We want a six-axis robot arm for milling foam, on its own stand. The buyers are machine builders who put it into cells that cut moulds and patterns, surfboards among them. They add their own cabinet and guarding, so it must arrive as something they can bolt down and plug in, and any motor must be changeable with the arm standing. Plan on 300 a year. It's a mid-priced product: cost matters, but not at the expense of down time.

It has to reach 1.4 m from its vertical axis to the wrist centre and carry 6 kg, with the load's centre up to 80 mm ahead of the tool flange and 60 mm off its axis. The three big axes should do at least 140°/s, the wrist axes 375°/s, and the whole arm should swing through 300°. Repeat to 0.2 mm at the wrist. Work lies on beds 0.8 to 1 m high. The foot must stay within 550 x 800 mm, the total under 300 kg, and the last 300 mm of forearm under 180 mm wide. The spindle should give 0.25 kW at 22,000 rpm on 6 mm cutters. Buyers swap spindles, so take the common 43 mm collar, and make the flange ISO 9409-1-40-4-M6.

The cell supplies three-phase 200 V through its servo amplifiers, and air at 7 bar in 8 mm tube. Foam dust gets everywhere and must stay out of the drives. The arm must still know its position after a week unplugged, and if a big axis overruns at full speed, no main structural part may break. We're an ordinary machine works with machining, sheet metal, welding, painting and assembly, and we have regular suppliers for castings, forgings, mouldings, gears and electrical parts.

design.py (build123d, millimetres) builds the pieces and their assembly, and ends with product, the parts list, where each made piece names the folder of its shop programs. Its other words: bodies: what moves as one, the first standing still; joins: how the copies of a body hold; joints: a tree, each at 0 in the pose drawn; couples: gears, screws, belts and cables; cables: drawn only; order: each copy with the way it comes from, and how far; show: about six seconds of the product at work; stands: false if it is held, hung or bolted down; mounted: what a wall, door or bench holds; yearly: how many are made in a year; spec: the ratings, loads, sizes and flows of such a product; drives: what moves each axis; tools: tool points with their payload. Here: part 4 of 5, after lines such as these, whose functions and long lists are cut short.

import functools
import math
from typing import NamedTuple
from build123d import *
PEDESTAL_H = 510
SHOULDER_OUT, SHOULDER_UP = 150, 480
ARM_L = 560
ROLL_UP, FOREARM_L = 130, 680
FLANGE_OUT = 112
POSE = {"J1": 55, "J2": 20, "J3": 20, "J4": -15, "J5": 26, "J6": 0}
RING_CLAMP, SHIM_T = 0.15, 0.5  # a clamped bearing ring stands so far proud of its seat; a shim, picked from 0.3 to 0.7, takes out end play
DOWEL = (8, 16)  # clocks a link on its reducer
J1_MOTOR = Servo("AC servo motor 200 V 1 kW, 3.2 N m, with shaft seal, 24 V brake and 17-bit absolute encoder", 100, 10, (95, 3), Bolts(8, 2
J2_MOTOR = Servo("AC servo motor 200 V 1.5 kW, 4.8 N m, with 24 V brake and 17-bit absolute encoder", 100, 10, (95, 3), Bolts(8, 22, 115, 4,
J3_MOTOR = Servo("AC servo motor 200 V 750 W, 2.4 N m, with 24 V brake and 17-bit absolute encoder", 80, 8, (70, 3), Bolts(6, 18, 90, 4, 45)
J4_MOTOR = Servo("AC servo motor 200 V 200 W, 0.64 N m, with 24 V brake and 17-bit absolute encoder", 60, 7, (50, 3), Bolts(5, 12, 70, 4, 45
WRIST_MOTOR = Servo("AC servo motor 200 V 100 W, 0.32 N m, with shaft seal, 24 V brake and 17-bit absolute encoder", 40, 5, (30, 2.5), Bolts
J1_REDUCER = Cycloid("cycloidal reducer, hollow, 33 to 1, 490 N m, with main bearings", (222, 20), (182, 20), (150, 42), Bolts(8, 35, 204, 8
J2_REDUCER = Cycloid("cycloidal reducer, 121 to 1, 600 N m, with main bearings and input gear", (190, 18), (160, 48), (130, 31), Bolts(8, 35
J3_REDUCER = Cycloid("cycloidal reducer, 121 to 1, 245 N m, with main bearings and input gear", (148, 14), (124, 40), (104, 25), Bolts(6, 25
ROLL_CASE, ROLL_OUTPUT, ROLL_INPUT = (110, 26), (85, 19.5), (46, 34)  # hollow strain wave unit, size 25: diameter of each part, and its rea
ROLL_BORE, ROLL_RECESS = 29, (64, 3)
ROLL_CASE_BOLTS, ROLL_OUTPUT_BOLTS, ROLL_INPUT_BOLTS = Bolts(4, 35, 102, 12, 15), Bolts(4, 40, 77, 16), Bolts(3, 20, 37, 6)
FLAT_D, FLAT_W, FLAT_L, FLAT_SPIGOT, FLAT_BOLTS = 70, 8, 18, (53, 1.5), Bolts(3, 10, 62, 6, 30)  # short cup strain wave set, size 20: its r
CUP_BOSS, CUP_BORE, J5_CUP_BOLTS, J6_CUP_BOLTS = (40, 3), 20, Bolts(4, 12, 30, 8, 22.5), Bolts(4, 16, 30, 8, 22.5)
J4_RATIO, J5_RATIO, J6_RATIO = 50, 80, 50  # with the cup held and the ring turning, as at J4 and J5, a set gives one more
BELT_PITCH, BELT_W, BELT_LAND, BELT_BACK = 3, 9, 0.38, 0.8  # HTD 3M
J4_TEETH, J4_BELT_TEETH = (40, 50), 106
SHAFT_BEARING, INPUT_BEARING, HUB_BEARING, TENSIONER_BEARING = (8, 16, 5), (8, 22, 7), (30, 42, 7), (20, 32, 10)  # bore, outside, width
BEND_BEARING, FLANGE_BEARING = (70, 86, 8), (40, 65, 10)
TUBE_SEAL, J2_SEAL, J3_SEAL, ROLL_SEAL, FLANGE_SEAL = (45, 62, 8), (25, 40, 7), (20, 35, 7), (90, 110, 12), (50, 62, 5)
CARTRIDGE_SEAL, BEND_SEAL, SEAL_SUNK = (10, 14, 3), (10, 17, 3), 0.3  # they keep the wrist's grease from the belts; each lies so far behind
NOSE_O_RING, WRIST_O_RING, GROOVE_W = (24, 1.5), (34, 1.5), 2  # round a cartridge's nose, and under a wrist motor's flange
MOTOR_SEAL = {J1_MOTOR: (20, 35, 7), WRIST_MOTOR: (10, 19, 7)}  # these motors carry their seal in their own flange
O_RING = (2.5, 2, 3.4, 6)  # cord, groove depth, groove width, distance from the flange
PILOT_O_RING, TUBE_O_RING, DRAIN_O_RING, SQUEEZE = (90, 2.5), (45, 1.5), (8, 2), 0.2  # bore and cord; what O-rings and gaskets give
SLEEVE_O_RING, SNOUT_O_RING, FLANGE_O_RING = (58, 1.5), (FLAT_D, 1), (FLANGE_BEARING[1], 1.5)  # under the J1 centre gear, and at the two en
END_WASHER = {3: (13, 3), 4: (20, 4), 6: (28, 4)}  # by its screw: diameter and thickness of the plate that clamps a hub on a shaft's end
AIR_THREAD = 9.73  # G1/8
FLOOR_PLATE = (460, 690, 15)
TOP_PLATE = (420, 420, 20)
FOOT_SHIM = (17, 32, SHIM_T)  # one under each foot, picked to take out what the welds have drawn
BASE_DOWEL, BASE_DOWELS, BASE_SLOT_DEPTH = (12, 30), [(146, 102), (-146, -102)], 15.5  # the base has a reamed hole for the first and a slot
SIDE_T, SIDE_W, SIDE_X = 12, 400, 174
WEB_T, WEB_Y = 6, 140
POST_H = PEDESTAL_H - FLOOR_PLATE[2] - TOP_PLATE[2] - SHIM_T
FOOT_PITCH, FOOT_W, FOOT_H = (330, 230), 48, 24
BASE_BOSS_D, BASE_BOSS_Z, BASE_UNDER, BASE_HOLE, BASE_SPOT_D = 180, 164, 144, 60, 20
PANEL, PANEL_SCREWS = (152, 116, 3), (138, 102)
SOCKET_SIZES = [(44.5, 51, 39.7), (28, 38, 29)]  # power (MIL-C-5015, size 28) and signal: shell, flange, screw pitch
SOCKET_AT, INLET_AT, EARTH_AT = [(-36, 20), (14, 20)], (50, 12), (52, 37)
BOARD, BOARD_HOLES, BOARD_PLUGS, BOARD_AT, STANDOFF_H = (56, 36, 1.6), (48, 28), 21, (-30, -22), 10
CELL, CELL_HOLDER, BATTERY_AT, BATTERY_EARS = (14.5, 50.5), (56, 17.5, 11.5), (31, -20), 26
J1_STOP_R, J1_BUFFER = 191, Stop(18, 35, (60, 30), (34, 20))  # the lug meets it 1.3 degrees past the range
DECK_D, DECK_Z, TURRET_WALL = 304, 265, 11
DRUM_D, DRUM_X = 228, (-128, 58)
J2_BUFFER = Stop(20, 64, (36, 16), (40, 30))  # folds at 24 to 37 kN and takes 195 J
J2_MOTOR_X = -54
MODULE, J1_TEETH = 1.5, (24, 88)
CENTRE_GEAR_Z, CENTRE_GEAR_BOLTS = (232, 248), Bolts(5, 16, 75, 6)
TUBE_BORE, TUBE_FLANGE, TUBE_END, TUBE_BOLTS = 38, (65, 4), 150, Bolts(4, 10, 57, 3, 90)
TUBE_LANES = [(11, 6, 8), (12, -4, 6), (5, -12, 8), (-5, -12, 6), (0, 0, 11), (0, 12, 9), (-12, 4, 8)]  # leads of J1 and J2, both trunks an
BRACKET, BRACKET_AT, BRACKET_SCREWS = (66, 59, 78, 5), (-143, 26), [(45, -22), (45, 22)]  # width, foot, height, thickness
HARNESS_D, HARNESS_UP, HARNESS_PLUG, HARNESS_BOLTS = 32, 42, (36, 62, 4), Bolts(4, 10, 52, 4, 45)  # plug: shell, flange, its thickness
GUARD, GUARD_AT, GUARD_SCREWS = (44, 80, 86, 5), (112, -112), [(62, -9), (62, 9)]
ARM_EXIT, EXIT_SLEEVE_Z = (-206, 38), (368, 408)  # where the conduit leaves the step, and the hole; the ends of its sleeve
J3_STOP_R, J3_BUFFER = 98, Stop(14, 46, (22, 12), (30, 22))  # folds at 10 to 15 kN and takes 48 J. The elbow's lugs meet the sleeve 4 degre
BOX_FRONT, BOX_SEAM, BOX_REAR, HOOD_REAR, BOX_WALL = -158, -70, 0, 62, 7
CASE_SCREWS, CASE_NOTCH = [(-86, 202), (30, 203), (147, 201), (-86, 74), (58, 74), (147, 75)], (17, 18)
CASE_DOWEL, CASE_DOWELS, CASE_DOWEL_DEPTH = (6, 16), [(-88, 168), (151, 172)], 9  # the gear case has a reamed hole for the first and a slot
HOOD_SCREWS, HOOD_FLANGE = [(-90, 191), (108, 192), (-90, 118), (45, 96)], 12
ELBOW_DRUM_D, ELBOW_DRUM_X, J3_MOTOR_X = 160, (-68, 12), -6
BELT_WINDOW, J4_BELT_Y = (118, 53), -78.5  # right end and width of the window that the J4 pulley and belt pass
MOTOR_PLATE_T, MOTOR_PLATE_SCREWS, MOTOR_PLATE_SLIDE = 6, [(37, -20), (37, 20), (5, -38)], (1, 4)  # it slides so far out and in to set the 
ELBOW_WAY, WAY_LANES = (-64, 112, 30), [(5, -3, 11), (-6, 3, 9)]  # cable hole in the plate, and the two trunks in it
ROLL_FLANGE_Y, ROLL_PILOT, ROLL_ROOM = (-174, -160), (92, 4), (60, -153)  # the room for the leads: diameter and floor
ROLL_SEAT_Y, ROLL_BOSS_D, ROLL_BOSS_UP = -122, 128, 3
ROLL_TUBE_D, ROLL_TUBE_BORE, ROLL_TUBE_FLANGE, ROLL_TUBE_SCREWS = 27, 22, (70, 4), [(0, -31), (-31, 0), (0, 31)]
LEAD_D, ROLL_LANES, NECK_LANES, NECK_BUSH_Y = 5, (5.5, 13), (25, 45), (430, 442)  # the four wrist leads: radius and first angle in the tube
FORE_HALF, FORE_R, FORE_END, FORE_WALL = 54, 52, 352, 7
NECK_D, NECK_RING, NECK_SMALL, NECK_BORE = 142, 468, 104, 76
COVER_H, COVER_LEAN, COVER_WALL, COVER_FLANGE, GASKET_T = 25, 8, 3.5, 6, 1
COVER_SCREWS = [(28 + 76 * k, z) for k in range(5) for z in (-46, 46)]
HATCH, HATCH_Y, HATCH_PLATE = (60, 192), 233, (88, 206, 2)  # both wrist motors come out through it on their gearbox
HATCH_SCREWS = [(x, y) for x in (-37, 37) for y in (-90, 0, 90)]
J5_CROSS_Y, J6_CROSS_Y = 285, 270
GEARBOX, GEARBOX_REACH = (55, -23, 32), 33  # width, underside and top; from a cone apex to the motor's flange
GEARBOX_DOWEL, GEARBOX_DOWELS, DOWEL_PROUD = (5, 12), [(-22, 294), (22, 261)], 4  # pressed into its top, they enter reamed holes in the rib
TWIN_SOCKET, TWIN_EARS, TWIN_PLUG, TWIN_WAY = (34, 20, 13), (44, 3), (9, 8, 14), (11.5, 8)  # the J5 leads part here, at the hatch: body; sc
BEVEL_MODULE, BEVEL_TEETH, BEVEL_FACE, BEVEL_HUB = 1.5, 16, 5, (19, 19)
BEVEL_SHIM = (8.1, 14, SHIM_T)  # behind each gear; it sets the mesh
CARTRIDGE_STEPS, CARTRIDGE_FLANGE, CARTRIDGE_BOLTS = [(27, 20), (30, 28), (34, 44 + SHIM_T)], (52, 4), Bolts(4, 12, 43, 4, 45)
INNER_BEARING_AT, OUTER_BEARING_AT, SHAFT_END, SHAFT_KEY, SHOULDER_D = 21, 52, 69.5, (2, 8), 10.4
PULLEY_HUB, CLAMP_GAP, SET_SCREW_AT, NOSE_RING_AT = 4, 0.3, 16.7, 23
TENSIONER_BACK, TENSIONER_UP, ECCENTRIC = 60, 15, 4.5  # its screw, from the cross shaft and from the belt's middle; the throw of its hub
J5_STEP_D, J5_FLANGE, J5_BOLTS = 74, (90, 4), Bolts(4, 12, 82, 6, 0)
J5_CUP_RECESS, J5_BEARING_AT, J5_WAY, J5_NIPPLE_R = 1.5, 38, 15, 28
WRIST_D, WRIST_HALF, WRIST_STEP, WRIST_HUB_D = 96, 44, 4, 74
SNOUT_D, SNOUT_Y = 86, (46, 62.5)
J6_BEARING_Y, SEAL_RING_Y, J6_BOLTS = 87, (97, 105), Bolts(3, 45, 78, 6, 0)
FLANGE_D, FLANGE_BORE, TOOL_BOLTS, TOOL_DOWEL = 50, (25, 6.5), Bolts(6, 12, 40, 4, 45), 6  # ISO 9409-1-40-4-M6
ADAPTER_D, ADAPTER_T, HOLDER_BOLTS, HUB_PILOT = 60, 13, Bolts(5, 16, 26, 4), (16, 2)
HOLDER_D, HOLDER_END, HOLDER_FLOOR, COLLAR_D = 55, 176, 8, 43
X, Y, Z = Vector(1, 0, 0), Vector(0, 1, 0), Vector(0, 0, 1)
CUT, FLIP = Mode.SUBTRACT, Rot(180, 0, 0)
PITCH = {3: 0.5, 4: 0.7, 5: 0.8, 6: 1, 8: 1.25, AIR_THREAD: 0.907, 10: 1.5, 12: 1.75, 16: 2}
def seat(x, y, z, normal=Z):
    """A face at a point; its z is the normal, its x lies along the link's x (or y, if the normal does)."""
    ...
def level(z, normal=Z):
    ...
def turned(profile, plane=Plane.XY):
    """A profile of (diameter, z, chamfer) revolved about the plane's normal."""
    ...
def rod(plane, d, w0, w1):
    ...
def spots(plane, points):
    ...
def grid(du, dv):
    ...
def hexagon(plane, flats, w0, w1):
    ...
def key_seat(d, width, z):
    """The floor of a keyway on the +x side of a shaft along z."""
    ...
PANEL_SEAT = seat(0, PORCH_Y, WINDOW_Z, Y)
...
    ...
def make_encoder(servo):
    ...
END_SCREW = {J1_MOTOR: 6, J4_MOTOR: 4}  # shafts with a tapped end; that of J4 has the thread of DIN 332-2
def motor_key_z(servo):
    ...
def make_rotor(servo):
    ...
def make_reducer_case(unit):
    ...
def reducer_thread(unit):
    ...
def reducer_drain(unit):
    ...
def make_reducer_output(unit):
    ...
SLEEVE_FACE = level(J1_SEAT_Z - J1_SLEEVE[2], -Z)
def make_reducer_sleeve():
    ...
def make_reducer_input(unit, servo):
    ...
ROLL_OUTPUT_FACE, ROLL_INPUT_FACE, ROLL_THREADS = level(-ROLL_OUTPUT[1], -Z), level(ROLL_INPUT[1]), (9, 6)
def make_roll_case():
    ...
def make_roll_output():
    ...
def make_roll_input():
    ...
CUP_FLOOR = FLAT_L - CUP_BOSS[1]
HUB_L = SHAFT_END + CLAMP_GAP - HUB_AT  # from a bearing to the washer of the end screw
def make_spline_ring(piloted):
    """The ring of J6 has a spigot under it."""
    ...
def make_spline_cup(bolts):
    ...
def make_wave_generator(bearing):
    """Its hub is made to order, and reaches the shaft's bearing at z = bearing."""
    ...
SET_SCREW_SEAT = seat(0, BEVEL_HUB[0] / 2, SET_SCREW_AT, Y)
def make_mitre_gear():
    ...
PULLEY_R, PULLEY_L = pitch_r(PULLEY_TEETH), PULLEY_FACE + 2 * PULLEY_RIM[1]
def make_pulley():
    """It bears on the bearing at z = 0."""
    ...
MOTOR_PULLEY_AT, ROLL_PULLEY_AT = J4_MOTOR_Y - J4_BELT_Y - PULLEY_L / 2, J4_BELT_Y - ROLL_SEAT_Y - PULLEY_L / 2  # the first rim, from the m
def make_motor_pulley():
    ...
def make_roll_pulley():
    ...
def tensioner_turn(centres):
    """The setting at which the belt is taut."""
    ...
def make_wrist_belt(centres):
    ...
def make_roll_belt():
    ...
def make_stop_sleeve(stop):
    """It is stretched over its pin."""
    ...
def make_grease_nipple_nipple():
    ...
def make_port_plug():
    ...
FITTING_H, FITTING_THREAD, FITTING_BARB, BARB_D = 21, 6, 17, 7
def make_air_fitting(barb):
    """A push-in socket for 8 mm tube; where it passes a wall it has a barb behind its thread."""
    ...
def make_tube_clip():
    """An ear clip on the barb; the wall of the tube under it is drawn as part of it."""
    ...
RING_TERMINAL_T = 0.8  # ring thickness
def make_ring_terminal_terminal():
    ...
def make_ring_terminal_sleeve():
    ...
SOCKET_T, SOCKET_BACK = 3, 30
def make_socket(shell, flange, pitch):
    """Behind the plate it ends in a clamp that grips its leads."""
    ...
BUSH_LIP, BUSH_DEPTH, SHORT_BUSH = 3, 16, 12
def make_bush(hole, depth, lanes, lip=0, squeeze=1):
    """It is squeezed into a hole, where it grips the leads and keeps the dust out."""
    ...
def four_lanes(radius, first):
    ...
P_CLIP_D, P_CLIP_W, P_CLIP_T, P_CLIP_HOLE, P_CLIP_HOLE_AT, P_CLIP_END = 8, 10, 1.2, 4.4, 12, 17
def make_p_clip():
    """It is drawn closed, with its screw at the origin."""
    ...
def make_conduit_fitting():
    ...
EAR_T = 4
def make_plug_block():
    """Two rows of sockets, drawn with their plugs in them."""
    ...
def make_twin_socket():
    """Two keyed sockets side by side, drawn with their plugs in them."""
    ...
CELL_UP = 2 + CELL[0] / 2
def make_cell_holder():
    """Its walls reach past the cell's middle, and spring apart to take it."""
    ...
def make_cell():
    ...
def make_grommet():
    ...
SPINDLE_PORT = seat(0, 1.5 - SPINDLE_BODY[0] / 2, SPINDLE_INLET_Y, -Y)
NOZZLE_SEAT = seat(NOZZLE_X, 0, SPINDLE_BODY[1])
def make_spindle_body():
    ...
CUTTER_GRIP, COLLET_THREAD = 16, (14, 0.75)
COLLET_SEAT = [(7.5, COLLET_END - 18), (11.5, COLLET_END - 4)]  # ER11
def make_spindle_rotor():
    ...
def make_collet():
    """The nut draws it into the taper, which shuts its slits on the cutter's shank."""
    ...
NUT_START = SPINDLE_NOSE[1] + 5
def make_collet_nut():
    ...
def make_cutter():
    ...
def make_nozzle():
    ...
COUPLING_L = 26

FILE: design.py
def make_hose_coupling():
    with BuildPart() as coupling:
        add([turned([(0, 0), (13, 0, 1), (13, COUPLING_L, 1), (0, COUPLING_L)]), hexagon(Plane.XY, 15, 7, COUPLING_L - 7)])
        add(rod(Plane.XY, 8.2, 0, COUPLING_L), mode=CUT)
    return coupling.part


# ================================================================ where everything stands
ON_FLOOR = Rot(0, 0, -POSE["J1"])
BASE = Pos(0, 0, PEDESTAL_H) * ON_FLOOR
TURRET = BASE * Rot(0, 0, POSE["J1"])
ARM = TURRET * Pos(0, -SHOULDER_OUT, SHOULDER_UP) * Rot(POSE["J2"], 0, 0)
ELBOW = ARM * Pos(0, 0, ARM_L) * Rot(POSE["J3"], 0, 0)
FORE = ELBOW * Pos(0, -FOREARM_L, ROLL_UP) * Rot(0, POSE["J4"], 0)
WRIST = FORE * Rot(POSE["J5"], 0, 0)


def on(link, plane, w=0):
    return link * plane.offset(w).location


def each(link, places):
    return [link * place for place in places]


def motor_on(link, plane, plugs):
    """A motor with its shaft through the seat and its plugs toward one side."""
    return link * Plane(plane.origin, x_dir=plugs, z_dir=-plane.z_dir).location


def key_in(shaft, d, key, z):
    return shaft * key_seat(d, key[0], z).location


def motor_key(rotor, servo):
    return key_in(rotor, servo.shaft[0], servo.key, motor_key_z(servo))


def half_tooth(teeth):
    return Rot(0, 0, 180 / teeth)


UPRIGHT = FLOOR_PLATE[2] + POST_H / 2
SIDE_PLATES = [on(ON_FLOOR, seat(way * SIDE_X, 0, UPRIGHT, X * way)) for way in (-1, 1)]
WEB_PLATES = [on(ON_FLOOR, seat(0, way * WEB_Y, UPRIGHT, Y * way)) for way in (-1, 1)]
FEET = each(BASE, spots(level(FOOT_H), grid(*FOOT_PITCH)))
PLATE = on(BASE, PANEL_SEAT)
PLATE_OUT = PLATE * Pos(0, 0, PANEL[2])
SOCKETS, INLET, EARTH = [PLATE_OUT * Pos(*p) for p in SOCKET_AT], PLATE_OUT * Pos(*INLET_AT), PLATE * Pos(*EARTH_AT) * Rot(0, 180, 0)
TERMINAL = EARTH * Pos(0, 0, WASHER[5][2])
BOARD_ON, BATTERY_ON = PLATE_OUT * Pos(*BOARD_AT, -STANDOFF_H) * FLIP, PLATE * Pos(*BATTERY_AT) * FLIP

M1, M2, M3, M4 = motor_on(TURRET, J1_MOTOR_SEAT, X), motor_on(TURRET, J2_MOTOR_SEAT, -Z), motor_on(ELBOW, J3_MOTOR_SEAT, Y), motor_on(ELBOW, J4_MOTOR_SEAT, -X)
M5, M6 = motor_on(FORE, J5_MOTOR_SEAT, Z), motor_on(FORE, J6_MOTOR_SEAT, -Z)
J1_ROTOR, WRIST_ROTORS = M1 * half_tooth(J1_TEETH[0]), [motor * half_tooth(BEVEL_TEETH) for motor in (M5, M6)]
J1_CASE, J2_CASE, J3_CASE = on(TURRET, J1_SEAT), on(TURRET, J2_SEAT), on(ELBOW, J3_SEAT)
J1_OUTPUT, J2_OUTPUT, J3_OUTPUT = on(BASE, J1_SEAT), on(ARM, seat(DRUM_X[0], 0, 0, -X)), on(ARM, seat(ELBOW_DRUM_X[0], 0, ARM_L, -X))
J2_INPUT, J3_INPUT = M2 * Pos(0, 0, J2_MOTOR_X - DRUM_X[0]), M3 * Pos(0, 0, J3_MOTOR_X - ELBOW_DRUM_X[0])
BRACKET_ON, GUARD_ON = on(TURRET, BRACKET_SEAT), on(TURRET, GUARD_SEAT)
CONDUIT_ENDS = [on(BRACKET_ON, BRACKET_PLUG_SEAT), on(ELBOW, ELBOW_PLUG_SEAT)]

ROLL, ROLL_AXIS = on(FORE, across(FOREARM_L)), on(ELBOW, across(0, 0, ROLL_UP))  # the one turns with the forearm, the other stands in the elbow
J4_CASE, J4_OUTPUT, MOTOR_PLATE_ON = on(ELBOW, ROLL_SEAT), ROLL * Pos(0, 0, ROLL_SEAT_Y), on(ELBOW, MOTOR_PLATE_SEAT)
J4_END, J1_END = M4 * Pos(0, 0, MOTOR_PULLEY_AT + PULLEY_L), J1_ROTOR * Pos(0, 0, J1_PINION_Z[1])
MOTOR_PLATE_WASHERS, CLIPS = each(MOTOR_PLATE_ON, spots(level(MOTOR_PLATE_T), MOTOR_PLATE_SCREWS)), [on(ELBOW, plane) for plane in CLIP_SEATS]
ROLL_MOUTH, NECK_BUSH = ROLL_AXIS * Pos(0, 0, ROLL_TUBE_BACK), on(FORE, across(NECK_BUSH_Y[1]))
DOWELS = [BASE * J1_DOWEL, *each(ARM, ARM_DOWELS), FORE * NECK_DOWEL]
GEARBOX_PINS = [FORE * Plane((*place, GEARBOX[2] + DOWEL_PROUD), x_dir=Vector(GEARBOX_DOWELS[1]) - Vector(GEARBOX_DOWELS[0]), z_dir=-Z).location for place in GEARBOX_DOWELS]
DRAINS = [output * reducer_drain(unit) for output, unit in ((J1_OUTPUT, J1_REDUCER), (J2_OUTPUT, J2_REDUCER), (J3_OUTPUT, J3_REDUCER))]

# The five small shafts, in this order: J5 cross shaft, J6 cross shaft, J6 idler, J6 input, J5 input.
SNOUT_AXIS, BEND_AXIS = on(WRIST, across(0, normal=-Y)), on(FORE, cheek(-1), -FORE_HALF)
TOOL = SNOUT_AXIS * Rot(0, 0, POSE["J6"])
CARTRIDGES = [*[on(FORE, plane, -FORE_HALF) for plane in CARTRIDGE_SEATS], SNOUT_AXIS]
SHAFTS = [*CARTRIDGES[:3], SNOUT_AXIS * Rot(0, 0, POSE["J5"]) * half_tooth(BEVEL_TEETH).inverse(), BEND_AXIS]
SHAFT_BEARINGS = [shaft * Pos(0, 0, z) for shaft in SHAFTS[:4] for z in (INNER_BEARING_AT, OUTER_BEARING_AT)]
INPUT_BEARINGS = [BEND_AXIS * Pos(0, 0, z) for z in (J5_BEARING_AT, J5_OUTER_AT)]
MITRES = [*[rotor * Pos(0, 0, GEARBOX_REACH) * FLIP for rotor in WRIST_ROTORS], *SHAFTS[:4]]
SHAFT_KEYS = [*[key_in(shaft, SHAFT_D, SHAFT_KEY, KEY_AT) for shaft in SHAFTS], key_in(BEND_AXIS, SHAFT_D, SHAFT_KEY, J5_KEYS_AT[0]), *[key_in(gear, SHAFT_D, SHAFT_KEY, BEVEL_KEY_AT) for gear in MITRES]]
SHAFT_ENDS = [*[shaft * Pos(0, 0, HUB_AT + HUB_L) for shaft in SHAFTS], BEND_AXIS * Pos(0, 0, J5_BEARING_AT - HUB_L) * FLIP]
PULLEYS = [shaft * Pos(0, 0, HUB_AT) for shaft in (*SHAFTS[:3], BEND_AXIS)]
J5_SET, J5_OUTPUT = BEND_AXIS * Pos(0, 0, J5_SET_AT), on(WRIST, J5_FLOOR)
J6_SET, J6_OUTPUT = on(WRIST, SNOUT), TOOL * Pos(0, 0, SNOUT_Y[1])
WRIST_HUB = on(WRIST, WRIST_RIGHT, -HUB_BEARING[2])
CHEEKS, TWIN = [on(FORE, cheek(way)) for way in (-1, 1)], on(FORE, TWIN_SEAT)
TENSIONERS = [on(FORE, plane) * Rot(0, 0, tensioner_turn(centres)) * Pos(ECCENTRIC, 0) for plane, centres in zip(TENSIONER_SEATS, (J5_CROSS_Y, J6_CROSS_Y))]
TENSIONER_WHEELS = [hub * Pos(0, 0, TENSIONER_Z[0]) for hub in TENSIONERS]
J1_STOP, J2_STOPS, J3_STOP = on(BASE, J1_STOP_SEAT), [on(TURRET, plane) for plane in J2_STOP_SEATS], on(ARM, J3_STOP_SEAT)

ARM_POCKETS = on(ARM, ARM_FOOT_POCKET), on(ARM, ARM_HEAD_POCKET)
OUTLETS = [*ARM_POCKETS, on(FORE, GEARBOX_OUTLET), on(WRIST, WRIST_OUTLET), on(SNOUT_AXIS, J6_OUTLET)]
TUBE_MOUTH, GASKET_SET = on(TURRET, level(DECK_Z + TUBE_FLANGE[1])), GASKET_T * (1 - SQUEEZE)
AIR_FITTINGS = [INLET, on(ELBOW, AIR_OUTLET_SEAT), on(TOOL, SPINDLE_PORT)]
NIPPLES = [on(TURRET, J1_NIPPLE), on(TURRET, J2_NIPPLE), on(ELBOW, J3_NIPPLE), on(FORE, GEARBOX_NIPPLE), on(BEND_AXIS, J5_NIPPLE)]
COUPLING = WRIST * Plane((158, -34, -118), z_dir=(-0.88, -0.4, 0.26)).location


class Screws(NamedTuple):
    """The screws of one job: the body that they belong to, and the faces that their heads bear on."""
    body: str
    m: int
    length: int
    places: list
    standard: str = "ISO4762"

    def part(self):
        return make_screw(self.standard, self.m, self.length)


def ring(body, bolts, place, z=0):
    return Screws(body, bolts.m, bolts.length, each(place * Pos(0, 0, z), bolts.on(Plane.XY)))


def rings(body, bolts, places, z):
    return Screws(body, bolts.m, bolts.length, [p for place in places for p in ring(body, bolts, place, z).places])


def motor_screws(body, servo, *motors):
    return rings(body, servo.bolts, [motor * FLIP for motor in motors], servo.flange)


# Screws go in with medium thread locker, which also seals the two holes of the J1 motor that open into the grease.
SCREWS = {
    "Base bolt": Screws("base", 16, 45, [foot * Pos(0, 0, WASHER[16][2]) for foot in FEET], "ISO4017"),
    "Plate screw": Screws("base", 4, 8, each(PLATE, spots(PANEL_FACE, grid(*PANEL_SCREWS)))),
    "Socket screw": Screws("base", 3, 6, each(PLATE_OUT, spots(level(SOCKET_T), SOCKET_SCREWS))),
    "Earth screw": Screws("base", 5, 12, [PLATE_OUT * Pos(*EARTH_AT)], "ISO7380"),
    "Board screw": Screws("base", 3, 6, each(BOARD_ON, spots(level(BOARD[2]), grid(*BOARD_HOLES))), "ISO7380"),
    "Cell holder screw": Screws("base", 3, 6, [PLATE * Pos(*p, -PANEL[2]) * FLIP for p in BATTERY_SCREWS]),
    "J1 output screw": ring("base", J1_REDUCER.output_bolts, on(BASE, level(BASE_UNDER, -Z))),
    "J1 case screw": ring("turret", J1_REDUCER.case_bolts, J1_CASE, J1_REDUCER.flange[1]),
    "Centre gear screw": ring("J1 input", CENTRE_GEAR_BOLTS, TURRET, CENTRE_GEAR_Z[1] - SUNK[5]),
    "Tube screw": ring("turret", TUBE_BOLTS, TURRET, DECK_Z + TUBE_FLANGE[1]),
    "J1 motor screw": motor_screws("turret", J1_MOTOR, M1),
    "Pinion screw": Screws("J1 rotor", 6, 16, [J1_END * Pos(0, 0, END_WASHER[6][1])], "ISO7380"),
    "Bracket screw": Screws("turret", 5, 12, each(BRACKET_ON, spots(level(BRACKET[3]), BRACKET_SCREWS)) + each(GUARD_ON, spots(level(GUARD[3]), GUARD_SCREWS))),
    "Bracket fitting screw": ring("turret", HARNESS_BOLTS, CONDUIT_ENDS[0], HARNESS_PLUG[2]),
    "J2 motor screw": motor_screws("turret", J2_MOTOR, M2),
    "J2 case screw": ring("turret", J2_REDUCER.case_bolts, J2_CASE, J2_REDUCER.flange[1]),
    "J2 output screw": ring("lower arm", J2_REDUCER.output_bolts, ARM_POCKETS[0], WASHER[12][2]),
    "J3 output screw": ring("lower arm", J3_REDUCER.output_bolts, ARM_POCKETS[1], WASHER[10][2]),
    "Grease plug": Screws("", 6, 8, [outlet * Pos(0, 0, COPPER_RING[2]) for outlet in OUTLETS], "ISO7380"),
    "J3 case screw": ring("elbow", J3_REDUCER.case_bolts, J3_CASE, J3_REDUCER.flange[1]),
    "J3 motor screw": motor_screws("elbow", J3_MOTOR, M3),
    "J4 motor screw": motor_screws("elbow", J4_MOTOR, M4),
    "Motor plate screw": Screws("elbow", 5, 16, [washer * Pos(0, 0, WASHER[5][2]) for washer in MOTOR_PLATE_WASHERS]),
    "Motor pulley screw": Screws("J4 rotor", 4, 12, [J4_END * Pos(0, 0, END_WASHER[4][1])], "ISO7380"),
    "Roll pulley screw": ring("J4 input", ROLL_INPUT_BOLTS, J4_CASE, ROLL_PULLEY_AT + PULLEY_L),
    "J4 case screw": ring("elbow", ROLL_CASE_BOLTS, J4_CASE, ROLL_CASE[1]),
    "Roll tube screw": Screws("elbow", 4, 12, each(ROLL_MOUTH, spots(Plane.XY, ROLL_TUBE_SCREWS))),
    "Clip screw": Screws("elbow", 4, 10, [clip * Pos(0, 0, 2 * P_CLIP_T) for clip in CLIPS], "ISO7380"),
    "Plug block screw": Screws("elbow", 4, 10, each(ELBOW, spots(BLOCK_SEAT.offset(EAR_T), BLOCK_SCREWS))),
    "Gear case screw": Screws("elbow", 6, 80, each(ELBOW, on_face(BOX_FRONT + CASE_NOTCH[1], CASE_SCREWS, -Y))),
    "Elbow fitting screw": ring("elbow", HARNESS_BOLTS, CONDUIT_ENDS[1], HARNESS_PLUG[2]),
    "Hood screw": Screws("elbow", 5, 20, each(ELBOW, on_face(BOX_REAR + HOOD_FLANGE, HOOD_SCREWS, Y))),
    "J4 output screw": ring("forearm", ROLL_OUTPUT_BOLTS, on(ROLL, level(ROLL_FLANGE_Y[0], -Z))),
    "Neck screw": Screws("forearm", 8, 50, [FORE * place * Pos(0, 0, WASHER[8][2]) for place in NECK_SCREWS]),  # tightened to 23 N m: 18 kN, and 130 MPa under the washer
    "Neck plug": Screws("forearm", 8, 12, [on(FORE, SLING_SEAT)], "ISO7380"),
    "Wrist motor screw": motor_screws("forearm", WRIST_MOTOR, M5, M6),
    "Gearbox screw": Screws("forearm", 5, 65, each(FORE, GEARBOX_HEADS)),
    "Twin socket screw": Screws("forearm", 3, 8, each(TWIN, spots(level(TWIN_EARS[1]), TWIN_SCREWS))),
    "Bevel set screw": Screws("", 3, 5, [on(gear, SET_SCREW_SEAT, (SHAFT_D - BEVEL_HUB[0]) / 2 + 5) for gear in MITRES], "ISO4026"),
    "Cartridge screw": rings("", CARTRIDGE_BOLTS, CARTRIDGES, CARTRIDGE_END),
    "Shaft end screw": Screws("", 3, 10, [end * Pos(0, 0, END_WASHER[3][1]) for end in SHAFT_ENDS], "ISO7380"),
    "Bend housing screw": ring("forearm", J5_BOLTS, BEND_AXIS, CARTRIDGE_END),
    "J5 fixed spline screw": ring("forearm", J5_CUP_BOLTS, on(J5_SET, level(CUP_FLOOR, -Z))),
    "J5 output spline screw": ring("wrist", FLAT_BOLTS, J5_OUTPUT, FLAT_W - SUNK[3]),
    "Cover screw": Screws("forearm", 4, 14, [p for side in CHEEKS for p in each(side, spots(level(GASKET_SET + COVER_FLANGE), COVER_SCREWS))]),
    "Tensioner screw": Screws("forearm", 4, 20, [hub * Pos(-ECCENTRIC, 0, TENSIONER_Z[1] - SUNK[4]) for hub in TENSIONERS]),
    "Access screw": Screws("forearm", 4, 8, each(FORE, spots(HATCH_SEAT.offset(HATCH_PLATE[2]), HATCH_SCREWS)), "ISO7380"),
    "J6 fixed spline screw": ring("wrist", FLAT_BOLTS, J6_SET, FLAT_W - SUNK[3]),
    "Seal ring screw": ring("wrist", J6_BOLTS, SNOUT_AXIS, SEAL_RING_Y[1] - SUNK[3]),
    "J6 output spline screw": ring("flange", J6_CUP_BOLTS, on(J6_OUTPUT, level(CUP_FLOOR, -Z))),
    "Flange plug": Screws("flange", 6, 6, [on(TOOL, level(FLANGE_FLOOR))], "ISO4026"),
    "Adapter screw": ring("flange", TOOL_BOLTS, TOOL, ADAPTER_END - SUNK[6]),
    "Holder screw": ring("flange", HOLDER_BOLTS, TOOL, ADAPTER_END + HOLDER_FLOOR),
    "Spindle set screw": Screws("flange", 6, 6, [on(TOOL, plane) for plane in HOLDER_SET_SEATS], "ISO4026"),
}


def screws(name):
    return [place * SCREWS[name].part() for place in SCREWS[name].places]


def seal_under(motor, servo):
    return motor * Pos(0, 0, servo.pilot[1] + 1)


def seal_in(motor, servo):
    return motor * Pos(0, 0, servo.pilot[1] - MOTOR_SEAL[servo][2])


if __name__ == "__main__":
    cartridge, bevel_shaft, side_cover, gasket = make_cartridge(), make_bevel_shaft(), make_side_cover(), make_cover_gasket()
    side_plate, web_plate, spacer, tensioner_hub = make_side_plate(), make_web_plate(), make_bearing_spacer(), make_tensioner_hub()
    assembly = Compound(children=[
        ON_FLOOR * make_floor_plate(),  # Floor plate-1
        *[place * side_plate for place in SIDE_PLATES],  # Side plate
        *[place * web_plate for place in WEB_PLATES],  # Web plate
        BASE * Pos(0, 0, -TOP_PLATE[2] - SHIM_T) * make_top_plate(),  # Top plate-1
        *[BASE * Pos(x, y, -SHIM_T) * make_ring(*FOOT_SHIM) for x, y in grid(*FOOT_PITCH)],  # Foot shim
        *[BASE * Pos(x, y, -BASE_DOWEL[1] / 2) * make_dowel(*BASE_DOWEL) for x, y in BASE_DOWELS],  # Base dowel
        BASE * make_base(),  # Base-1
        *[place * make_ring(*WASHER[16]) for place in FEET],  # Base washer
        J1_STOP * make_stop_pin(J1_BUFFER),  # J1 stop pin-1
        J1_STOP * make_stop_sleeve(J1_BUFFER),  # J1 buffer-1
        on(BASE, J1_DRAIN) * make_port_plug(),  # Drain plug-1
        PLATE * make_connector_plate(),  # Connector plate-1
        SOCKETS[0] * make_socket(*SOCKET_SIZES[0]),  # Power socket-1
        SOCKETS[1] * make_socket(*SOCKET_SIZES[1]),  # Signal socket-1
        EARTH * make_ring(*WASHER[5]),  # Earth washer-1
        TERMINAL * make_ring_terminal_terminal(),  # Earth terminal-1
        TERMINAL * make_ring_terminal_sleeve(),  # Terminal sleeve-1
        TERMINAL * Pos(0, 0, RING_TERMINAL_T) * make_nut(5, 8, 4.7, 1.5),  # Earth nut-1
        *[PLATE_OUT * Pos(*p) * FLIP * make_ring(3, STANDOFF_D, STANDOFF_H) for p in STANDOFFS],  # Standoff
        BOARD_ON * make_battery_board(),  # Battery board-1
        BATTERY_ON * make_cell_holder(),  # Cell holder-1
        on(BATTERY_ON, seat(-CELL[1] / 2, 0, CELL_UP, X)) * make_cell(),  # Cell-1
        *[place * make_air_fitting(True) for place in AIR_FITTINGS[:2]],  # Air fitting
        *[place * make_tube_clip() for place in AIR_FITTINGS[:2]],  # Tube clip
        INLET * Pos(0, 0, -FITTING_THREAD) * make_nut(AIR_THREAD, 14, FITTING_THREAD - PANEL[2]),  # Inlet nut-1
        *[place * make_grease_nipple_nipple() for place in NIPPLES],  # Grease nipple
        *[place * make_ring(*COPPER_RING) for place in OUTLETS],  # Copper ring
        *[place * Pos(0, 0, -DRAIN_GLAND / 2) * make_o_ring(*DRAIN_O_RING) for place in DRAINS],  # Drain O-ring
        *[place * Pos(0, 0, -DOWEL[1] / 2) * make_dowel(*DOWEL) for place in DOWELS],  # Output dowel

        TURRET * make_turret(),  # Turret-1
        J1_CASE * make_reducer_case(J1_REDUCER),  # J1 reducer case-1
        J1_OUTPUT * make_reducer_output(J1_REDUCER),  # J1 reducer output-1
        J1_CASE * make_reducer_sleeve(),  # J1 reducer input-1
        J1_CASE * Pos(0, 0, -O_RING[3]) * make_o_ring(*case_o_ring(J1_REDUCER)),  # J1 O-ring-1
        TURRET * make_centre_gear(),  # Centre gear-1
        on(TURRET, GEAR_SEAT, -SLEEVE_GLAND / 2) * make_o_ring(*SLEEVE_O_RING),  # Sleeve O-ring-1
        TURRET * Pos(0, 0, GEAR_SEAL_Z) * make_lip_seal(TUBE_SEAL),  # Tube seal-1
        TURRET * make_cable_tube(),  # Cable tube-1
        TURRET * Pos(0, 0, DECK_Z - TUBE_GLAND / 2) * make_o_ring(*TUBE_O_RING),  # Tube O-ring-1
        TUBE_MOUTH * make_bush(TUBE_BORE, BUSH_DEPTH, TUBE_LANES, 4),  # Harness bush-1
        M1 * Pos(0, 0, J1_MOTOR.pilot[1] + PILOT_GLAND / 2) * make_o_ring(*PILOT_O_RING),  # Pilot O-ring-1
        M1 * make_stator(J1_MOTOR),  # J1 stator-1
        seal_in(M1, J1_MOTOR) * make_lip_seal(MOTOR_SEAL[J1_MOTOR]),  # J1 seal-1
        M1 * make_brake(J1_MOTOR),  # J1 brake-1
        M1 * make_encoder(J1_MOTOR),  # J1 encoder-1
        J1_ROTOR * make_rotor(J1_MOTOR),  # J1 rotor-1
        motor_key(J1_ROTOR, J1_MOTOR) * make_key(*J1_MOTOR.key),  # J1 key-1
        J1_ROTOR * make_motor_pinion(),  # Motor pinion-1
        J1_END * make_end_washer(6),  # Pinion washer-1
        BRACKET_ON * make_harness_bracket(),  # Harness bracket-1
        GUARD_ON * make_plug_guard(),  # Plug guard-1
        *[place * make_conduit_fitting() for place in CONDUIT_ENDS],  # Conduit fitting

        M2 * make_stator(J2_MOTOR),  # J2 stator-1
        M2 * make_brake(J2_MOTOR),  # J2 brake-1
        M2 * make_encoder(J2_MOTOR),  # J2 encoder-1
        M2 * make_rotor(J2_MOTOR),  # J2 rotor-1
        motor_key(M2, J2_MOTOR) * make_key(*J2_MOTOR.key),  # J2 key-1
        seal_under(M2, J2_MOTOR) * make_lip_seal(J2_SEAL),  # J2 seal-1
        J2_CASE * make_reducer_case(J2_REDUCER),  # J2 reducer case-1
        J2_OUTPUT * make_reducer_output(J2_REDUCER),  # J2 reducer output-1
        J2_INPUT * make_reducer_input(J2_REDUCER, J2_MOTOR),  # J2 reducer input-1
        J2_CASE * Pos(0, 0, -O_RING[3]) * make_o_ring(*case_o_ring(J2_REDUCER)),  # J2 O-ring-1
        *[place * make_stop_pin(J2_BUFFER) for place in J2_STOPS],  # J2 stop pin
        *[place * make_stop_sleeve(J2_BUFFER) for place in J2_STOPS],  # J2 buffer
        ARM * make_lower_arm(),  # Lower arm-1
        *[ARM_POCKETS[0] * place * make_ring(*WASHER[12]) for place in J2_REDUCER.output_bolts.on(Plane.XY)],  # J2 washer
        *[ARM_POCKETS[1] * place * make_ring(*WASHER[10]) for place in J3_REDUCER.output_bolts.on(Plane.XY)],  # J3 washer
        ARM * Pos(ARM_EXIT[0], 0, EXIT_SLEEVE_Z[0]) * make_ring(HARNESS_D + 0.2, ARM_EXIT[1] + 2, EXIT_SLEEVE_Z[1] - EXIT_SLEEVE_Z[0], 1),  # Conduit sleeve-1
        J3_STOP * make_stop_pin(J3_BUFFER),  # J3 stop pin-1
        J3_STOP * make_stop_sleeve(J3_BUFFER),  # J3 buffer-1

        ELBOW * make_elbow_housing(),  # Elbow housing-1
        M3 * make_stator(J3_MOTOR),  # J3 stator-1
        M3 * make_brake(J3_MOTOR),  # J3 brake-1
        M3 * make_encoder(J3_MOTOR),  # J3 encoder-1
        M3 * make_rotor(J3_MOTOR),  # J3 rotor-1
        motor_key(M3, J3_MOTOR) * make_key(*J3_MOTOR.key),  # J3 key-1
        seal_under(M3, J3_MOTOR) * make_lip_seal(J3_SEAL),  # J3 seal-1
        J3_CASE * make_reducer_case(J3_REDUCER),  # J3 reducer case-1
        J3_OUTPUT * make_reducer_output(J3_REDUCER),  # J3 reducer output-1
        J3_INPUT * make_reducer_input(J3_REDUCER, J3_MOTOR),  # J3 reducer input-1
        J3_CASE * Pos(0, 0, -O_RING[3]) * make_o_ring(*case_o_ring(J3_REDUCER)),  # J3 O-ring-1
        on(ELBOW, BLOCK_SEAT) * make_plug_block(),  # Plug block-1
        *[on(ELBOW, plane) * make_port_plug() for plane in AIR_PORT_SEATS],  # Port plug
        *[ELBOW * place * Pos(0, 0, -CASE_DOWEL[1] / 2) * make_dowel(*CASE_DOWEL) for place in on_face(BOX_SEAM, CASE_DOWELS, -Y)],  # Case dowel
        ELBOW * make_gear_case(),  # Gear case-1
        ELBOW * make_elbow_hood(),  # Elbow hood-1
        on(ELBOW, GROMMET_SEAT) * make_grommet(),  # Grommet-1
        on(ELBOW, WAY_SEAT) * make_bush(ELBOW_WAY[2], SHORT_BUSH, WAY_LANES, 2),  # Trunk bush-1
        *[place * make_p_clip() for place in CLIPS],  # Air clip

        M4 * make_stator(J4_MOTOR),  # J4 stator-1
        M4 * make_brake(J4_MOTOR),  # J4 brake-1
        M4 * make_encoder(J4_MOTOR),  # J4 encoder-1
        M4 * make_rotor(J4_MOTOR),  # J4 rotor-1
        motor_key(M4, J4_MOTOR) * make_key(*J4_MOTOR.key),  # J4 key-1
        MOTOR_PLATE_ON * make_motor_plate(),  # Motor plate-1
        *[place * make_ring(*WASHER[5]) for place in MOTOR_PLATE_WASHERS],  # Motor plate washer
        M4 * make_motor_pulley(),  # Motor pulley-1
        J4_END * make_end_washer(4),  # Motor pulley washer-1
        ROLL_AXIS * Pos(0, 0, J4_BELT_Y) * make_roll_belt(),  # J4 belt-1
        J4_CASE * make_roll_pulley(),  # Roll pulley-1
        J4_CASE * make_roll_case(),  # J4 reducer case-1
        J4_OUTPUT * make_roll_output(),  # J4 reducer output-1
        J4_CASE * make_roll_input(),  # J4 reducer input-1
        ROLL * make_roll_shaft(),  # Roll shaft-1
        ROLL_AXIS * Pos(0, 0, BOX_FRONT) * make_lip_seal(ROLL_SEAL),  # Roll seal-1
        ROLL_AXIS * make_roll_tube(),  # Roll tube-1
        ROLL_MOUTH * make_bush(ROLL_TUBE_BORE, SHORT_BUSH, four_lanes(*ROLL_LANES), 3),  # Roll bush-1

        NECK_BUSH * make_bush(NECK_BORE, SHORT_BUSH, four_lanes(*NECK_LANES), squeeze=2),  # Neck bush-1

        FORE * make_forearm(),  # Forearm-1
        *[FORE * place * make_ring(*WASHER[8]) for place in NECK_SCREWS],  # Neck washer
        *[place * gasket for place in CHEEKS],  # Cover gasket
        *[place * Pos(0, 0, GASKET_SET) * side_cover for place in CHEEKS],  # Side cover
        on(FORE, HATCH_SEAT) * make_access_plate(),  # Access plate-1
        FORE * make_wrist_gearbox(),  # Wrist gearbox-1
        GEARBOX_PINS[0] * make_dowel(*GEARBOX_DOWEL),  # Gearbox dowel-1
        GEARBOX_PINS[1] * make_diamond_pin(),  # Gearbox diamond pin-1
        TWIN * make_twin_socket(),  # Twin socket-1
        *[place * make_stator(WRIST_MOTOR) for place in (M5, M6)],  # Wrist stator
        *[place * make_brake(WRIST_MOTOR) for place in (M5, M6)],  # Wrist brake
        *[place * make_encoder(WRIST_MOTOR) for place in (M5, M6)],  # Wrist encoder
        *[place * make_rotor(WRIST_MOTOR) for place in WRIST_ROTORS],  # Wrist rotor
        *[seal_in(place, WRIST_MOTOR) * make_lip_seal(MOTOR_SEAL[WRIST_MOTOR]) for place in (M5, M6)],  # Wrist seal
        *[place * Pos(0, 0, WRIST_GLAND / 2) * make_o_ring(*WRIST_O_RING) for place in (M5, M6)],  # Wrist O-ring
        *[place * make_mitre_gear() for place in MITRES],  # Mitre gear
        *[place * Pos(0, 0, BEVEL_HUB[1]) * make_ring(*BEVEL_SHIM) for place in MITRES],  # Mitre shim
        *[place * cartridge for place in CARTRIDGES],  # Cartridge
        *[place * Pos(0, 0, OUTER_BEARING_AT - SEAL_SUNK) * FLIP * make_lip_seal(CARTRIDGE_SEAL) for place in CARTRIDGES],  # Cartridge seal
        *[place * Pos(0, 0, NOSE_RING_AT) * make_o_ring(*NOSE_O_RING) for place in CARTRIDGES[:2]],  # Cartridge O-ring
        *[place * bevel_shaft for place in SHAFTS[:4]],  # Bevel shaft
        *[place * spacer for place in SHAFTS[:4]],  # Bearing spacer
        CARTRIDGES[2] * Pos(0, 0, WRIST_HALF) * make_ring(HUB_BEARING[0] + 0.1, BARREL_D - 0.2, SHIM_T),  # Wrist shim-1
        BEND_AXIS * make_bend_housing(),  # Bend housing-1
        BEND_AXIS * Pos(0, 0, J5_OUTER_AT - SEAL_SUNK) * FLIP * make_lip_seal(BEND_SEAL),  # Bend seal-1
        BEND_AXIS * make_bend_shaft(),  # Bend shaft-1
        *[place * make_outer_ring(SHAFT_BEARING) for place in SHAFT_BEARINGS],  # Shaft bearing outer ring
        *[place * make_inner_ring(SHAFT_BEARING) for place in SHAFT_BEARINGS],  # Shaft bearing inner ring
        *[place * make_outer_ring(INPUT_BEARING) for place in INPUT_BEARINGS],  # Input bearing outer ring
        *[place * make_inner_ring(INPUT_BEARING) for place in INPUT_BEARINGS],  # Input bearing inner ring
        *[place * make_key(*SHAFT_KEY) for place in SHAFT_KEYS],  # Shaft key
        *[place * make_end_washer(3) for place in SHAFT_ENDS],  # Shaft end washer
        *[place * make_pulley() for place in PULLEYS],  # Pulley
        BEND_AXIS * Pos(0, 0, BELT_AT) * make_wrist_belt(J5_CROSS_Y),  # J5 belt-1
        SHAFTS[2] * Pos(0, 0, BELT_AT) * make_wrist_belt(J6_CROSS_Y),  # J6 belt-1
        *[place * tensioner_hub for place in TENSIONERS],  # Tensioner hub
        *[place * make_outer_ring(TENSIONER_BEARING) for place in TENSIONER_WHEELS],  # Tensioner bearing outer ring
        *[place * make_inner_ring(TENSIONER_BEARING) for place in TENSIONER_WHEELS],  # Tensioner bearing inner ring

        WRIST * make_wrist_body(),  # Wrist body-1
        BEND_AXIS * Pos(0, 0, J5_RING_X) * make_outer_ring(BEND_BEARING),  # Bend bearing outer ring-1
        BEND_AXIS * Pos(0, 0, J5_RING_X) * make_inner_ring(BEND_BEARING),  # Bend bearing inner ring-1
        WRIST_HUB * make_outer_ring(HUB_BEARING),  # Hub bearing outer ring-1
        WRIST_HUB * make_inner_ring(HUB_BEARING),  # Hub bearing inner ring-1
        J5_SET * make_spline_cup(J5_CUP_BOLTS),  # J5 fixed spline-1
        J5_OUTPUT * make_spline_ring(False),  # J5 output spline-1
        J5_SET * make_wave_generator(J5_BEARING_AT - J5_SET_AT),  # J5 wave generator-1
        J6_SET * make_spline_ring(True),  # J6 fixed spline-1
        J6_OUTPUT * make_spline_cup(J6_CUP_BOLTS),  # J6 output spline-1
        SHAFTS[3] * Pos(0, 0, SNOUT_Y[1]) * make_wave_generator(HUB_AT - SNOUT_Y[1]),  # J6 wave generator-1
        SNOUT_AXIS * make_flange_housing(),  # Flange housing-1
        on(WRIST, SNOUT, SNOUT_GLAND / 2) * make_o_ring(*SNOUT_O_RING),  # Snout O-ring-1
        SNOUT_AXIS * Pos(0, 0, SEAL_RING_Y[0] - FLANGE_GLAND / 2) * make_o_ring(*FLANGE_O_RING),  # Flange O-ring-1
        SNOUT_AXIS * make_seal_ring(),  # Seal ring-1
        SNOUT_AXIS * Pos(0, 0, SEAL_RING_Y[1]) * FLIP * make_lip_seal(FLANGE_SEAL),  # Flange seal-1
        TOOL * Pos(0, 0, J6_BEARING_Y) * make_outer_ring(FLANGE_BEARING),  # Flange bearing outer ring-1
        TOOL * Pos(0, 0, J6_BEARING_Y) * make_inner_ring(FLANGE_BEARING),  # Flange bearing inner ring-1
        TOOL * make_output_plate(),  # Output plate-1
        TOOL * make_tool_flange(),  # Tool flange-1

        TOOL * Pos(TOOL_BOLTS.pcd / 2, 0, FLANGE_OUT - TOOL_DOWEL) * make_dowel(TOOL_DOWEL, 2 * TOOL_DOWEL),  # Tool dowel-1
        TOOL * make_adapter_plate(),  # Adapter plate-1
        TOOL * make_spindle_holder(),  # Spindle holder-1
        TOOL * make_spindle_body(),  # Spindle body-1
        TOOL * make_spindle_rotor(),  # Spindle rotor-1
        TOOL * make_collet(),  # Collet-1
        TOOL * make_collet_nut(),  # Collet nut-1
        TOOL * make_cutter(),  # Cutter-1
        on(TOOL, NOZZLE_SEAT) * make_nozzle(),  # Blow nozzle-1
        AIR_FITTINGS[2] * make_air_fitting(False),  # Spindle fitting-1
        COUPLING * make_hose_coupling(),  # Hose coupling-1

        *[screw for screw in screws("Base bolt")],  # Base bolt
        *[screw for screw in screws("Plate screw")],  # Plate screw
        *[screw for screw in screws("Socket screw")],  # Socket screw
        *[screw for screw in screws("Earth screw")],  # Earth screw
        *[screw for screw in screws("Board screw")],  # Board screw
        *[screw for screw in screws("Cell holder screw")],  # Cell holder screw
        *[screw for screw in screws("J1 output screw")],  # J1 output screw
        *[screw for screw in screws("J1 case screw")],  # J1 case screw
        *[screw for screw in screws("Centre gear screw")],  # Centre gear screw
        *[screw for screw in screws("Tube screw")],  # Tube screw
        *[screw for screw in screws("J1 motor screw")],  # J1 motor screw
        *[screw for screw in screws("Pinion screw")],  # Pinion screw
        *[screw for screw in screws("Bracket screw")],  # Bracket screw
        *[screw for screw in screws("Bracket fitting screw")],  # Bracket fitting screw
        *[screw for screw in screws("J2 motor screw")],  # J2 motor screw
        *[screw for screw in screws("J2 case screw")],  # J2 case screw
        *[screw for screw in screws("J2 output screw")],  # J2 output screw
        *[screw for screw in screws("J3 output screw")],  # J3 output screw
        *[screw for screw in screws("Grease plug")],  # Grease plug
        *[screw for screw in screws("J3 case screw")],  # J3 case screw
        *[screw for screw in screws("J3 motor screw")],  # J3 motor screw
        *[screw for screw in screws("J4 motor screw")],  # J4 motor screw
        *[screw for screw in screws("Motor plate screw")],  # Motor plate screw
        *[screw for screw in screws("Motor pulley screw")],  # Motor pulley screw
        *[screw for screw in screws("Roll pulley screw")],  # Roll pulley screw
        *[screw for screw in screws("J4 case screw")],  # J4 case screw
        *[screw for screw in screws("Roll tube screw")],  # Roll tube screw
        *[screw for screw in screws("Clip screw")],  # Clip screw
        *[screw for screw in screws("Plug block screw")],  # Plug block screw
        *[screw for screw in screws("Gear case screw")],  # Gear case screw
        *[screw for screw in screws("Elbow fitting screw")],  # Elbow fitting screw
        *[screw for screw in screws("Hood screw")],  # Hood screw
        *[screw for screw in screws("J4 output screw")],  # J4 output screw
        *[screw for screw in screws("Neck screw")],  # Neck screw
        *[screw for screw in screws("Neck plug")],  # Neck plug
        *[screw for screw in screws("Wrist motor screw")],  # Wrist motor screw
        *[screw for screw in screws("Gearbox screw")],  # Gearbox screw
        *[screw for screw in screws("Twin socket screw")],  # Twin socket screw
        *[screw for screw in screws("Bevel set screw")],  # Bevel set screw
        *[screw for screw in screws("Cartridge screw")],  # Cartridge screw
        *[screw for screw in screws("Shaft end screw")],  # Shaft end screw
        *[screw for screw in screws("Bend housing screw")],  # Bend housing screw
        *[screw for screw in screws("J5 fixed spline screw")],  # J5 fixed spline screw
        *[screw for screw in screws("J5 output spline screw")],  # J5 output spline screw
        *[screw for screw in screws("Cover screw")],  # Cover screw
        *[screw for screw in screws("Tensioner screw")],  # Tensioner screw
        *[screw for screw in screws("Access screw")],  # Access screw
        *[screw for screw in screws("J6 fixed spline screw")],  # J6 fixed spline screw
        *[screw for screw in screws("Seal ring screw")],  # Seal ring screw
        *[screw for screw in screws("J6 output spline screw")],  # J6 output spline screw
        *[screw for screw in screws("Flange plug")],  # Flange plug
        *[screw for screw in screws("Adapter screw")],  # Adapter screw
        *[screw for screw in screws("Holder screw")],  # Holder screw
        *[screw for screw in screws("Spindle set screw")],  # Spindle set screw
    ])


# ================================================================ the product
IVORY, PEDESTAL_GREY, STEEL, BLACK = "#d6cfbb paint", "#77797c paint", "bright steel", "black plastic"
CAST, BAR, PLATE_STEEL, TOUGH_STEEL, GEAR_STEEL, SHAFT_STEEL = "aluminium A356", "aluminium 6061-T6", "mild steel S235", "structural steel S355", "case-hardening steel 16MnCr5", "alloy steel 42CrMo4"


def made(material, finish, *names):
    return {name: {"folder": name.lower().replace(" ", "_"), "material": material, "finish": finish} for name in names}


def bought(name, material, finish, grams=None, **more):
    return {"bought": name, "material": material, "finish": finish, **({"grams": round(grams, 1)} if grams else {}), **more}


def xyz(vector):
    return [round(v, 5) for v in vector]


def at(place, *point):
    return xyz((place * Pos(*point)).position)


def way(place, direction=Z):
    return xyz((place * Pos(direction)).position - place.position)


def threads(places, m, length, male=False):
    return [{"male": male, "d": m, "pitch": PITCH[m], "from": at(place), "to": at(place, 0, 0, -length)} for place in places]


def servo_pieces(joint, servo):
    m = END_SCREW.get(servo)
    return {f"{joint} stator": bought(servo.name, "steel and copper", "black paint", 0.55 * servo.grams),
            f"{joint} rotor": bought(servo.name, "steel", STEEL, 0.22 * servo.grams, threads=threads([level(servo.shaft[1]).location], m, 2.5 * m) if m else []),
            f"{joint} brake": bought(servo.name, "steel", "#2b2b2d paint", 0.18 * servo.grams),
            f"{joint} encoder": bought(servo.name, "PC", "#4a1c1e plastic", 0.05 * servo.grams)}


def o_ring_piece(bore, cord):
    return {"bought": f"ORING {bore}x{cord}"}


def reducer_pieces(joint, unit):
    sleeve = threads(CENTRE_GEAR_BOLTS.on(SLEEVE_FACE), CENTRE_GEAR_BOLTS.m, 9.5) if unit is J1_REDUCER else []
    return {f"{joint} reducer case": bought(unit.name, "steel", "#5c5a55 paint", 0.46 * unit.grams),
            f"{joint} reducer output": bought(unit.name, "steel", STEEL, 0.52 * unit.grams, threads=threads(unit.output_bolts.on(level(unit.output[1])), unit.output_bolts.m, reducer_thread(unit))),
            f"{joint} reducer input": bought(unit.name, "steel", STEEL, 0.02 * unit.grams, threads=sleeve),
            f"{joint} O-ring": o_ring_piece(*case_o_ring(unit))}


def cup_set_pieces(joint, ratio, torques, ring, cup):
    name = f"strain wave reducer, short cup component set 20, {ratio} to 1, {torques[0]} N m, {torques[1]} N m peak, 6500 rpm on grease"
    return {f"{joint} {piece}": bought(name, "alloy steel", STEEL, grams) for piece, grams in ((ring, 105), (cup, 35), ("wave generator", 100))}


def bearing_pieces(piece, kind, size):
    name = f"{kind} bearing {size[0]} x {size[1]} x {size[2]}"
    return {f"{piece} {side} ring": bought(name, "bearing steel", "ground steel") for side in ("outer", "inner")}


def seal_piece(size, grams, kind="type A, nbr"):
    return bought(f"rotary shaft seal {size[0]} x {size[1]} x {size[2]}, {kind}", "rubber", "black rubber", grams)


def key_piece(width, length):
    return bought(f"parallel key DIN6885 A {width} x {width} x {length}, steel C45", "steel C45", STEEL)


def belt_piece(length, grams):
    return bought(f"timing belt round-tooth 3 mm, 9 wide, endless, {length} long, {length // BELT_PITCH} teeth", "rubber", "black rubber", grams, flexible=True)


def bush_piece(hole, ways):
    return bought(f"split rubber grommet for a {hole} mm bore, with {ways} ways", "rubber", "black rubber")


def buffer_piece(stop):
    return bought(f"urethane sleeve {stop.d} x {stop.sleeve[0]} x {stop.sleeve[1]}, 90 Shore A", "rubber", "black rubber")


def shim_piece(bore, outside):
    return bought(f"shim ring {bore} x {outside} x {SHIM_T}, steel", "steel", STEEL)


def collet_thread(male):
    return [{"male": male, "d": COLLET_THREAD[0], "pitch": COLLET_THREAD[1], "from": [0, 0, NUT_START], "to": [0, 0, COLLET_SEAT[1][1]]}]


# The spindle draws 5.5 litres a second; the 8 mm line loses about 1 bar of the 7 at the inlet.
SPINDLE = "air motor for milling, 0.25 kW, 22000 rpm at 6 bar, with silencer, 43 mm collar and ER11 nose"
ROLL_UNIT = f"strain wave reducer, sealed hollow unit 25 with its own main bearing, greased for life, {J4_RATIO} to 1, 39 N m, 98 N m peak"
SEALED_FOR_LIFE, FAST_SEAL = "sealed and greased for life, low-friction ball", "one light lip without a spring, fkm"
RING_TERMINAL = "crimp ring terminal M5, blue, 1.5-2.5 mm2"
PIECES = {
    **made(PLATE_STEEL, PEDESTAL_GREY, "Floor plate", "Side plate", "Web plate", "Top plate"),
    **made("cast iron", "#3b3c3b paint", "Base"),
    **made(CAST, IVORY, "Turret", "Lower arm", "Elbow housing", "Gear case", "Elbow hood", "Forearm", "Side cover", "Wrist body"),
    **made("steel DC01", "zinc steel", "Connector plate"),
    **made(PLATE_STEEL, "zinc steel", "Harness bracket", "Motor plate"),
    **made(PLATE_STEEL, "#d8cf96 paint", "Plug guard"),
    **made(TOUGH_STEEL, "zinc steel", "Pinion washer", "Motor pulley washer", "Shaft end washer"),
    **made(TOUGH_STEEL, "blackened steel", "J1 stop pin", "J2 stop pin", "J3 stop pin"),
    **made("aluminium 5052-H32", IVORY, "Access plate"),
    **made("rubber NBR", "black rubber", "Cover gasket"),
    **made("FR4", "green", "Battery board"),
    **made(GEAR_STEEL, STEEL, "Centre gear", "Motor pinion"),
    **made(SHAFT_STEEL, STEEL, "Bevel shaft", "Bend shaft", "Output plate", "Bearing spacer", "Tensioner hub"),
    **made(SHAFT_STEEL, "blackened steel", "Cable tube", "Tool flange"),
    **made(SHAFT_STEEL, IVORY, "Roll shaft"),
    **made(BAR, "aluminium", "Roll tube", "Wrist gearbox", "Cartridge", "Bend housing"),
    **made(BAR, IVORY, "Flange housing"),
    **made(BAR, "#c0392b paint", "Seal ring"),
    **made(BAR, "#e2dccf paint", "Adapter plate", "Spindle holder"),
    **servo_pieces("J1", J1_MOTOR), **servo_pieces("J2", J2_MOTOR), **servo_pieces("J3", J3_MOTOR), **servo_pieces("J4", J4_MOTOR), **servo_pieces("Wrist", WRIST_MOTOR),
    **reducer_pieces("J1", J1_REDUCER), **reducer_pieces("J2", J2_REDUCER), **reducer_pieces("J3", J3_REDUCER),
    "J4 reducer case": bought(ROLL_UNIT, "steel", "blackened steel", 900),
    "J4 reducer output": bought(ROLL_UNIT, "steel", STEEL, 950, threads=threads(ROLL_OUTPUT_BOLTS.on(ROLL_OUTPUT_FACE), ROLL_OUTPUT_BOLTS.m, ROLL_THREADS[0])),
    "J4 reducer input": bought(ROLL_UNIT, "steel", STEEL, 250, threads=threads(ROLL_INPUT_BOLTS.on(ROLL_INPUT_FACE), ROLL_INPUT_BOLTS.m, ROLL_THREADS[1])),
    **cup_set_pieces("J5", J5_RATIO, (24, 51), "output spline", "fixed spline"), **cup_set_pieces("J6", J6_RATIO, (17, 39), "fixed spline", "output spline"),
    "Mitre gear": bought(f"mitre gear, module {BEVEL_MODULE}, {BEVEL_TEETH} teeth, hardened and lapped in pairs, bore {SHAFT_D} with keyway", "alloy steel", STEEL, threads=threads([SET_SCREW_SEAT.location], 3, (BEVEL_HUB[0] - SHAFT_D) / 2)),
    **bearing_pieces("Hub bearing", "sealed thin section ball", HUB_BEARING),
    **bearing_pieces("Bend bearing", "sealed four-point thin section ball", BEND_BEARING),
    **bearing_pieces("Flange bearing", "crossed roller", FLANGE_BEARING),
    **bearing_pieces("Tensioner bearing", "sealed double row ball", TENSIONER_BEARING),
    "Foot shim": shim_piece(*FOOT_SHIM[:2]), "Mitre shim": shim_piece(SHAFT_D, BEVEL_SHIM[1]), "Wrist shim": shim_piece(HUB_BEARING[0], BARREL_D),
    "Pilot O-ring": o_ring_piece(*PILOT_O_RING), "Tube O-ring": o_ring_piece(*TUBE_O_RING), "Drain O-ring": o_ring_piece(*DRAIN_O_RING),
    "Copper ring": bought("flat sealing ring DIN 7603 6 x 10 x 1, copper, for M6", "copper", "copper"),
    **bearing_pieces("Shaft bearing", SEALED_FOR_LIFE, SHAFT_BEARING), **bearing_pieces("Input bearing", SEALED_FOR_LIFE, INPUT_BEARING),  # 688-2RZ and 608-2RZ
    "Cartridge seal": seal_piece(CARTRIDGE_SEAL, 0.4, FAST_SEAL), "Bend seal": seal_piece(BEND_SEAL, 0.7, FAST_SEAL),
    "Cartridge O-ring": o_ring_piece(*NOSE_O_RING), "Wrist O-ring": o_ring_piece(*WRIST_O_RING),
    "Sleeve O-ring": o_ring_piece(*SLEEVE_O_RING), "Snout O-ring": o_ring_piece(*SNOUT_O_RING), "Flange O-ring": o_ring_piece(*FLANGE_O_RING),
    "J1 seal": seal_piece(MOTOR_SEAL[J1_MOTOR], 10), "Wrist seal": seal_piece(MOTOR_SEAL[WRIST_MOTOR], 3),
    "Tube seal": seal_piece(TUBE_SEAL, 25), "J2 seal": seal_piece(J2_SEAL, 12), "J3 seal": seal_piece(J3_SEAL, 10), "Roll seal": seal_piece(ROLL_SEAL, 80), "Flange seal": seal_piece(FLANGE_SEAL, 11),
    **{f"{joint} key": key_piece(*servo.key) for joint, servo in (("J1", J1_MOTOR), ("J2", J2_MOTOR), ("J3", J3_MOTOR), ("J4", J4_MOTOR))},
    "Shaft key": key_piece(*SHAFT_KEY),
    **{f"{job} washer": {"bought": f"ISO7089 M{m}"} for job, m in (("Base", 16), ("J2", 12), ("J3", 10), ("Neck", 8), ("Earth", 5), ("Motor plate", 5))},
    "Earth nut": {"bought": "ISO7040 M5"}, "Earth terminal": bought(RING_TERMINAL, "copper, tinned", "tin", 0.76), "Terminal sleeve": bought(RING_TERMINAL, "pvc", "blue plastic", 0.09),
    "Base dowel": {"bought": "ISO2338 12x30"}, "Output dowel": {"bought": "ISO2338 8x16"}, "Case dowel": {"bought": "ISO2338 6x16"}, "Tool dowel": {"bought": "ISO2338 6x12"},
    "Gearbox dowel": {"bought": "ISO2338 5x12"}, "Standoff": {"bought": f"STANDOFF M3x{STANDOFF_H}"},
    "Gearbox diamond pin": bought(f"diamond locating pin {GEARBOX_DOWEL[0]} x {GEARBOX_DOWEL[1]}, hardened, shank m6", "steel", "ground steel"),
    "Pulley": bought("timing pulley HTD 3M, 30 teeth, 9 mm belt, bore 8 with keyway", "aluminium 6061", "aluminium", 18),
    "Motor pulley": bought(f"timing pulley HTD 3M, {J4_TEETH[0]} teeth, 9 mm belt, one rim, bore {J4_MOTOR.shaft[0]} with keyway", "aluminium 6061", "aluminium"),
    "Roll pulley": bought(f"timing pulley HTD 3M, {J4_TEETH[1]} teeth, 9 mm belt, one rim, bore {ROLL_BORE} with six screw holes", "aluminium 6061", "aluminium"),
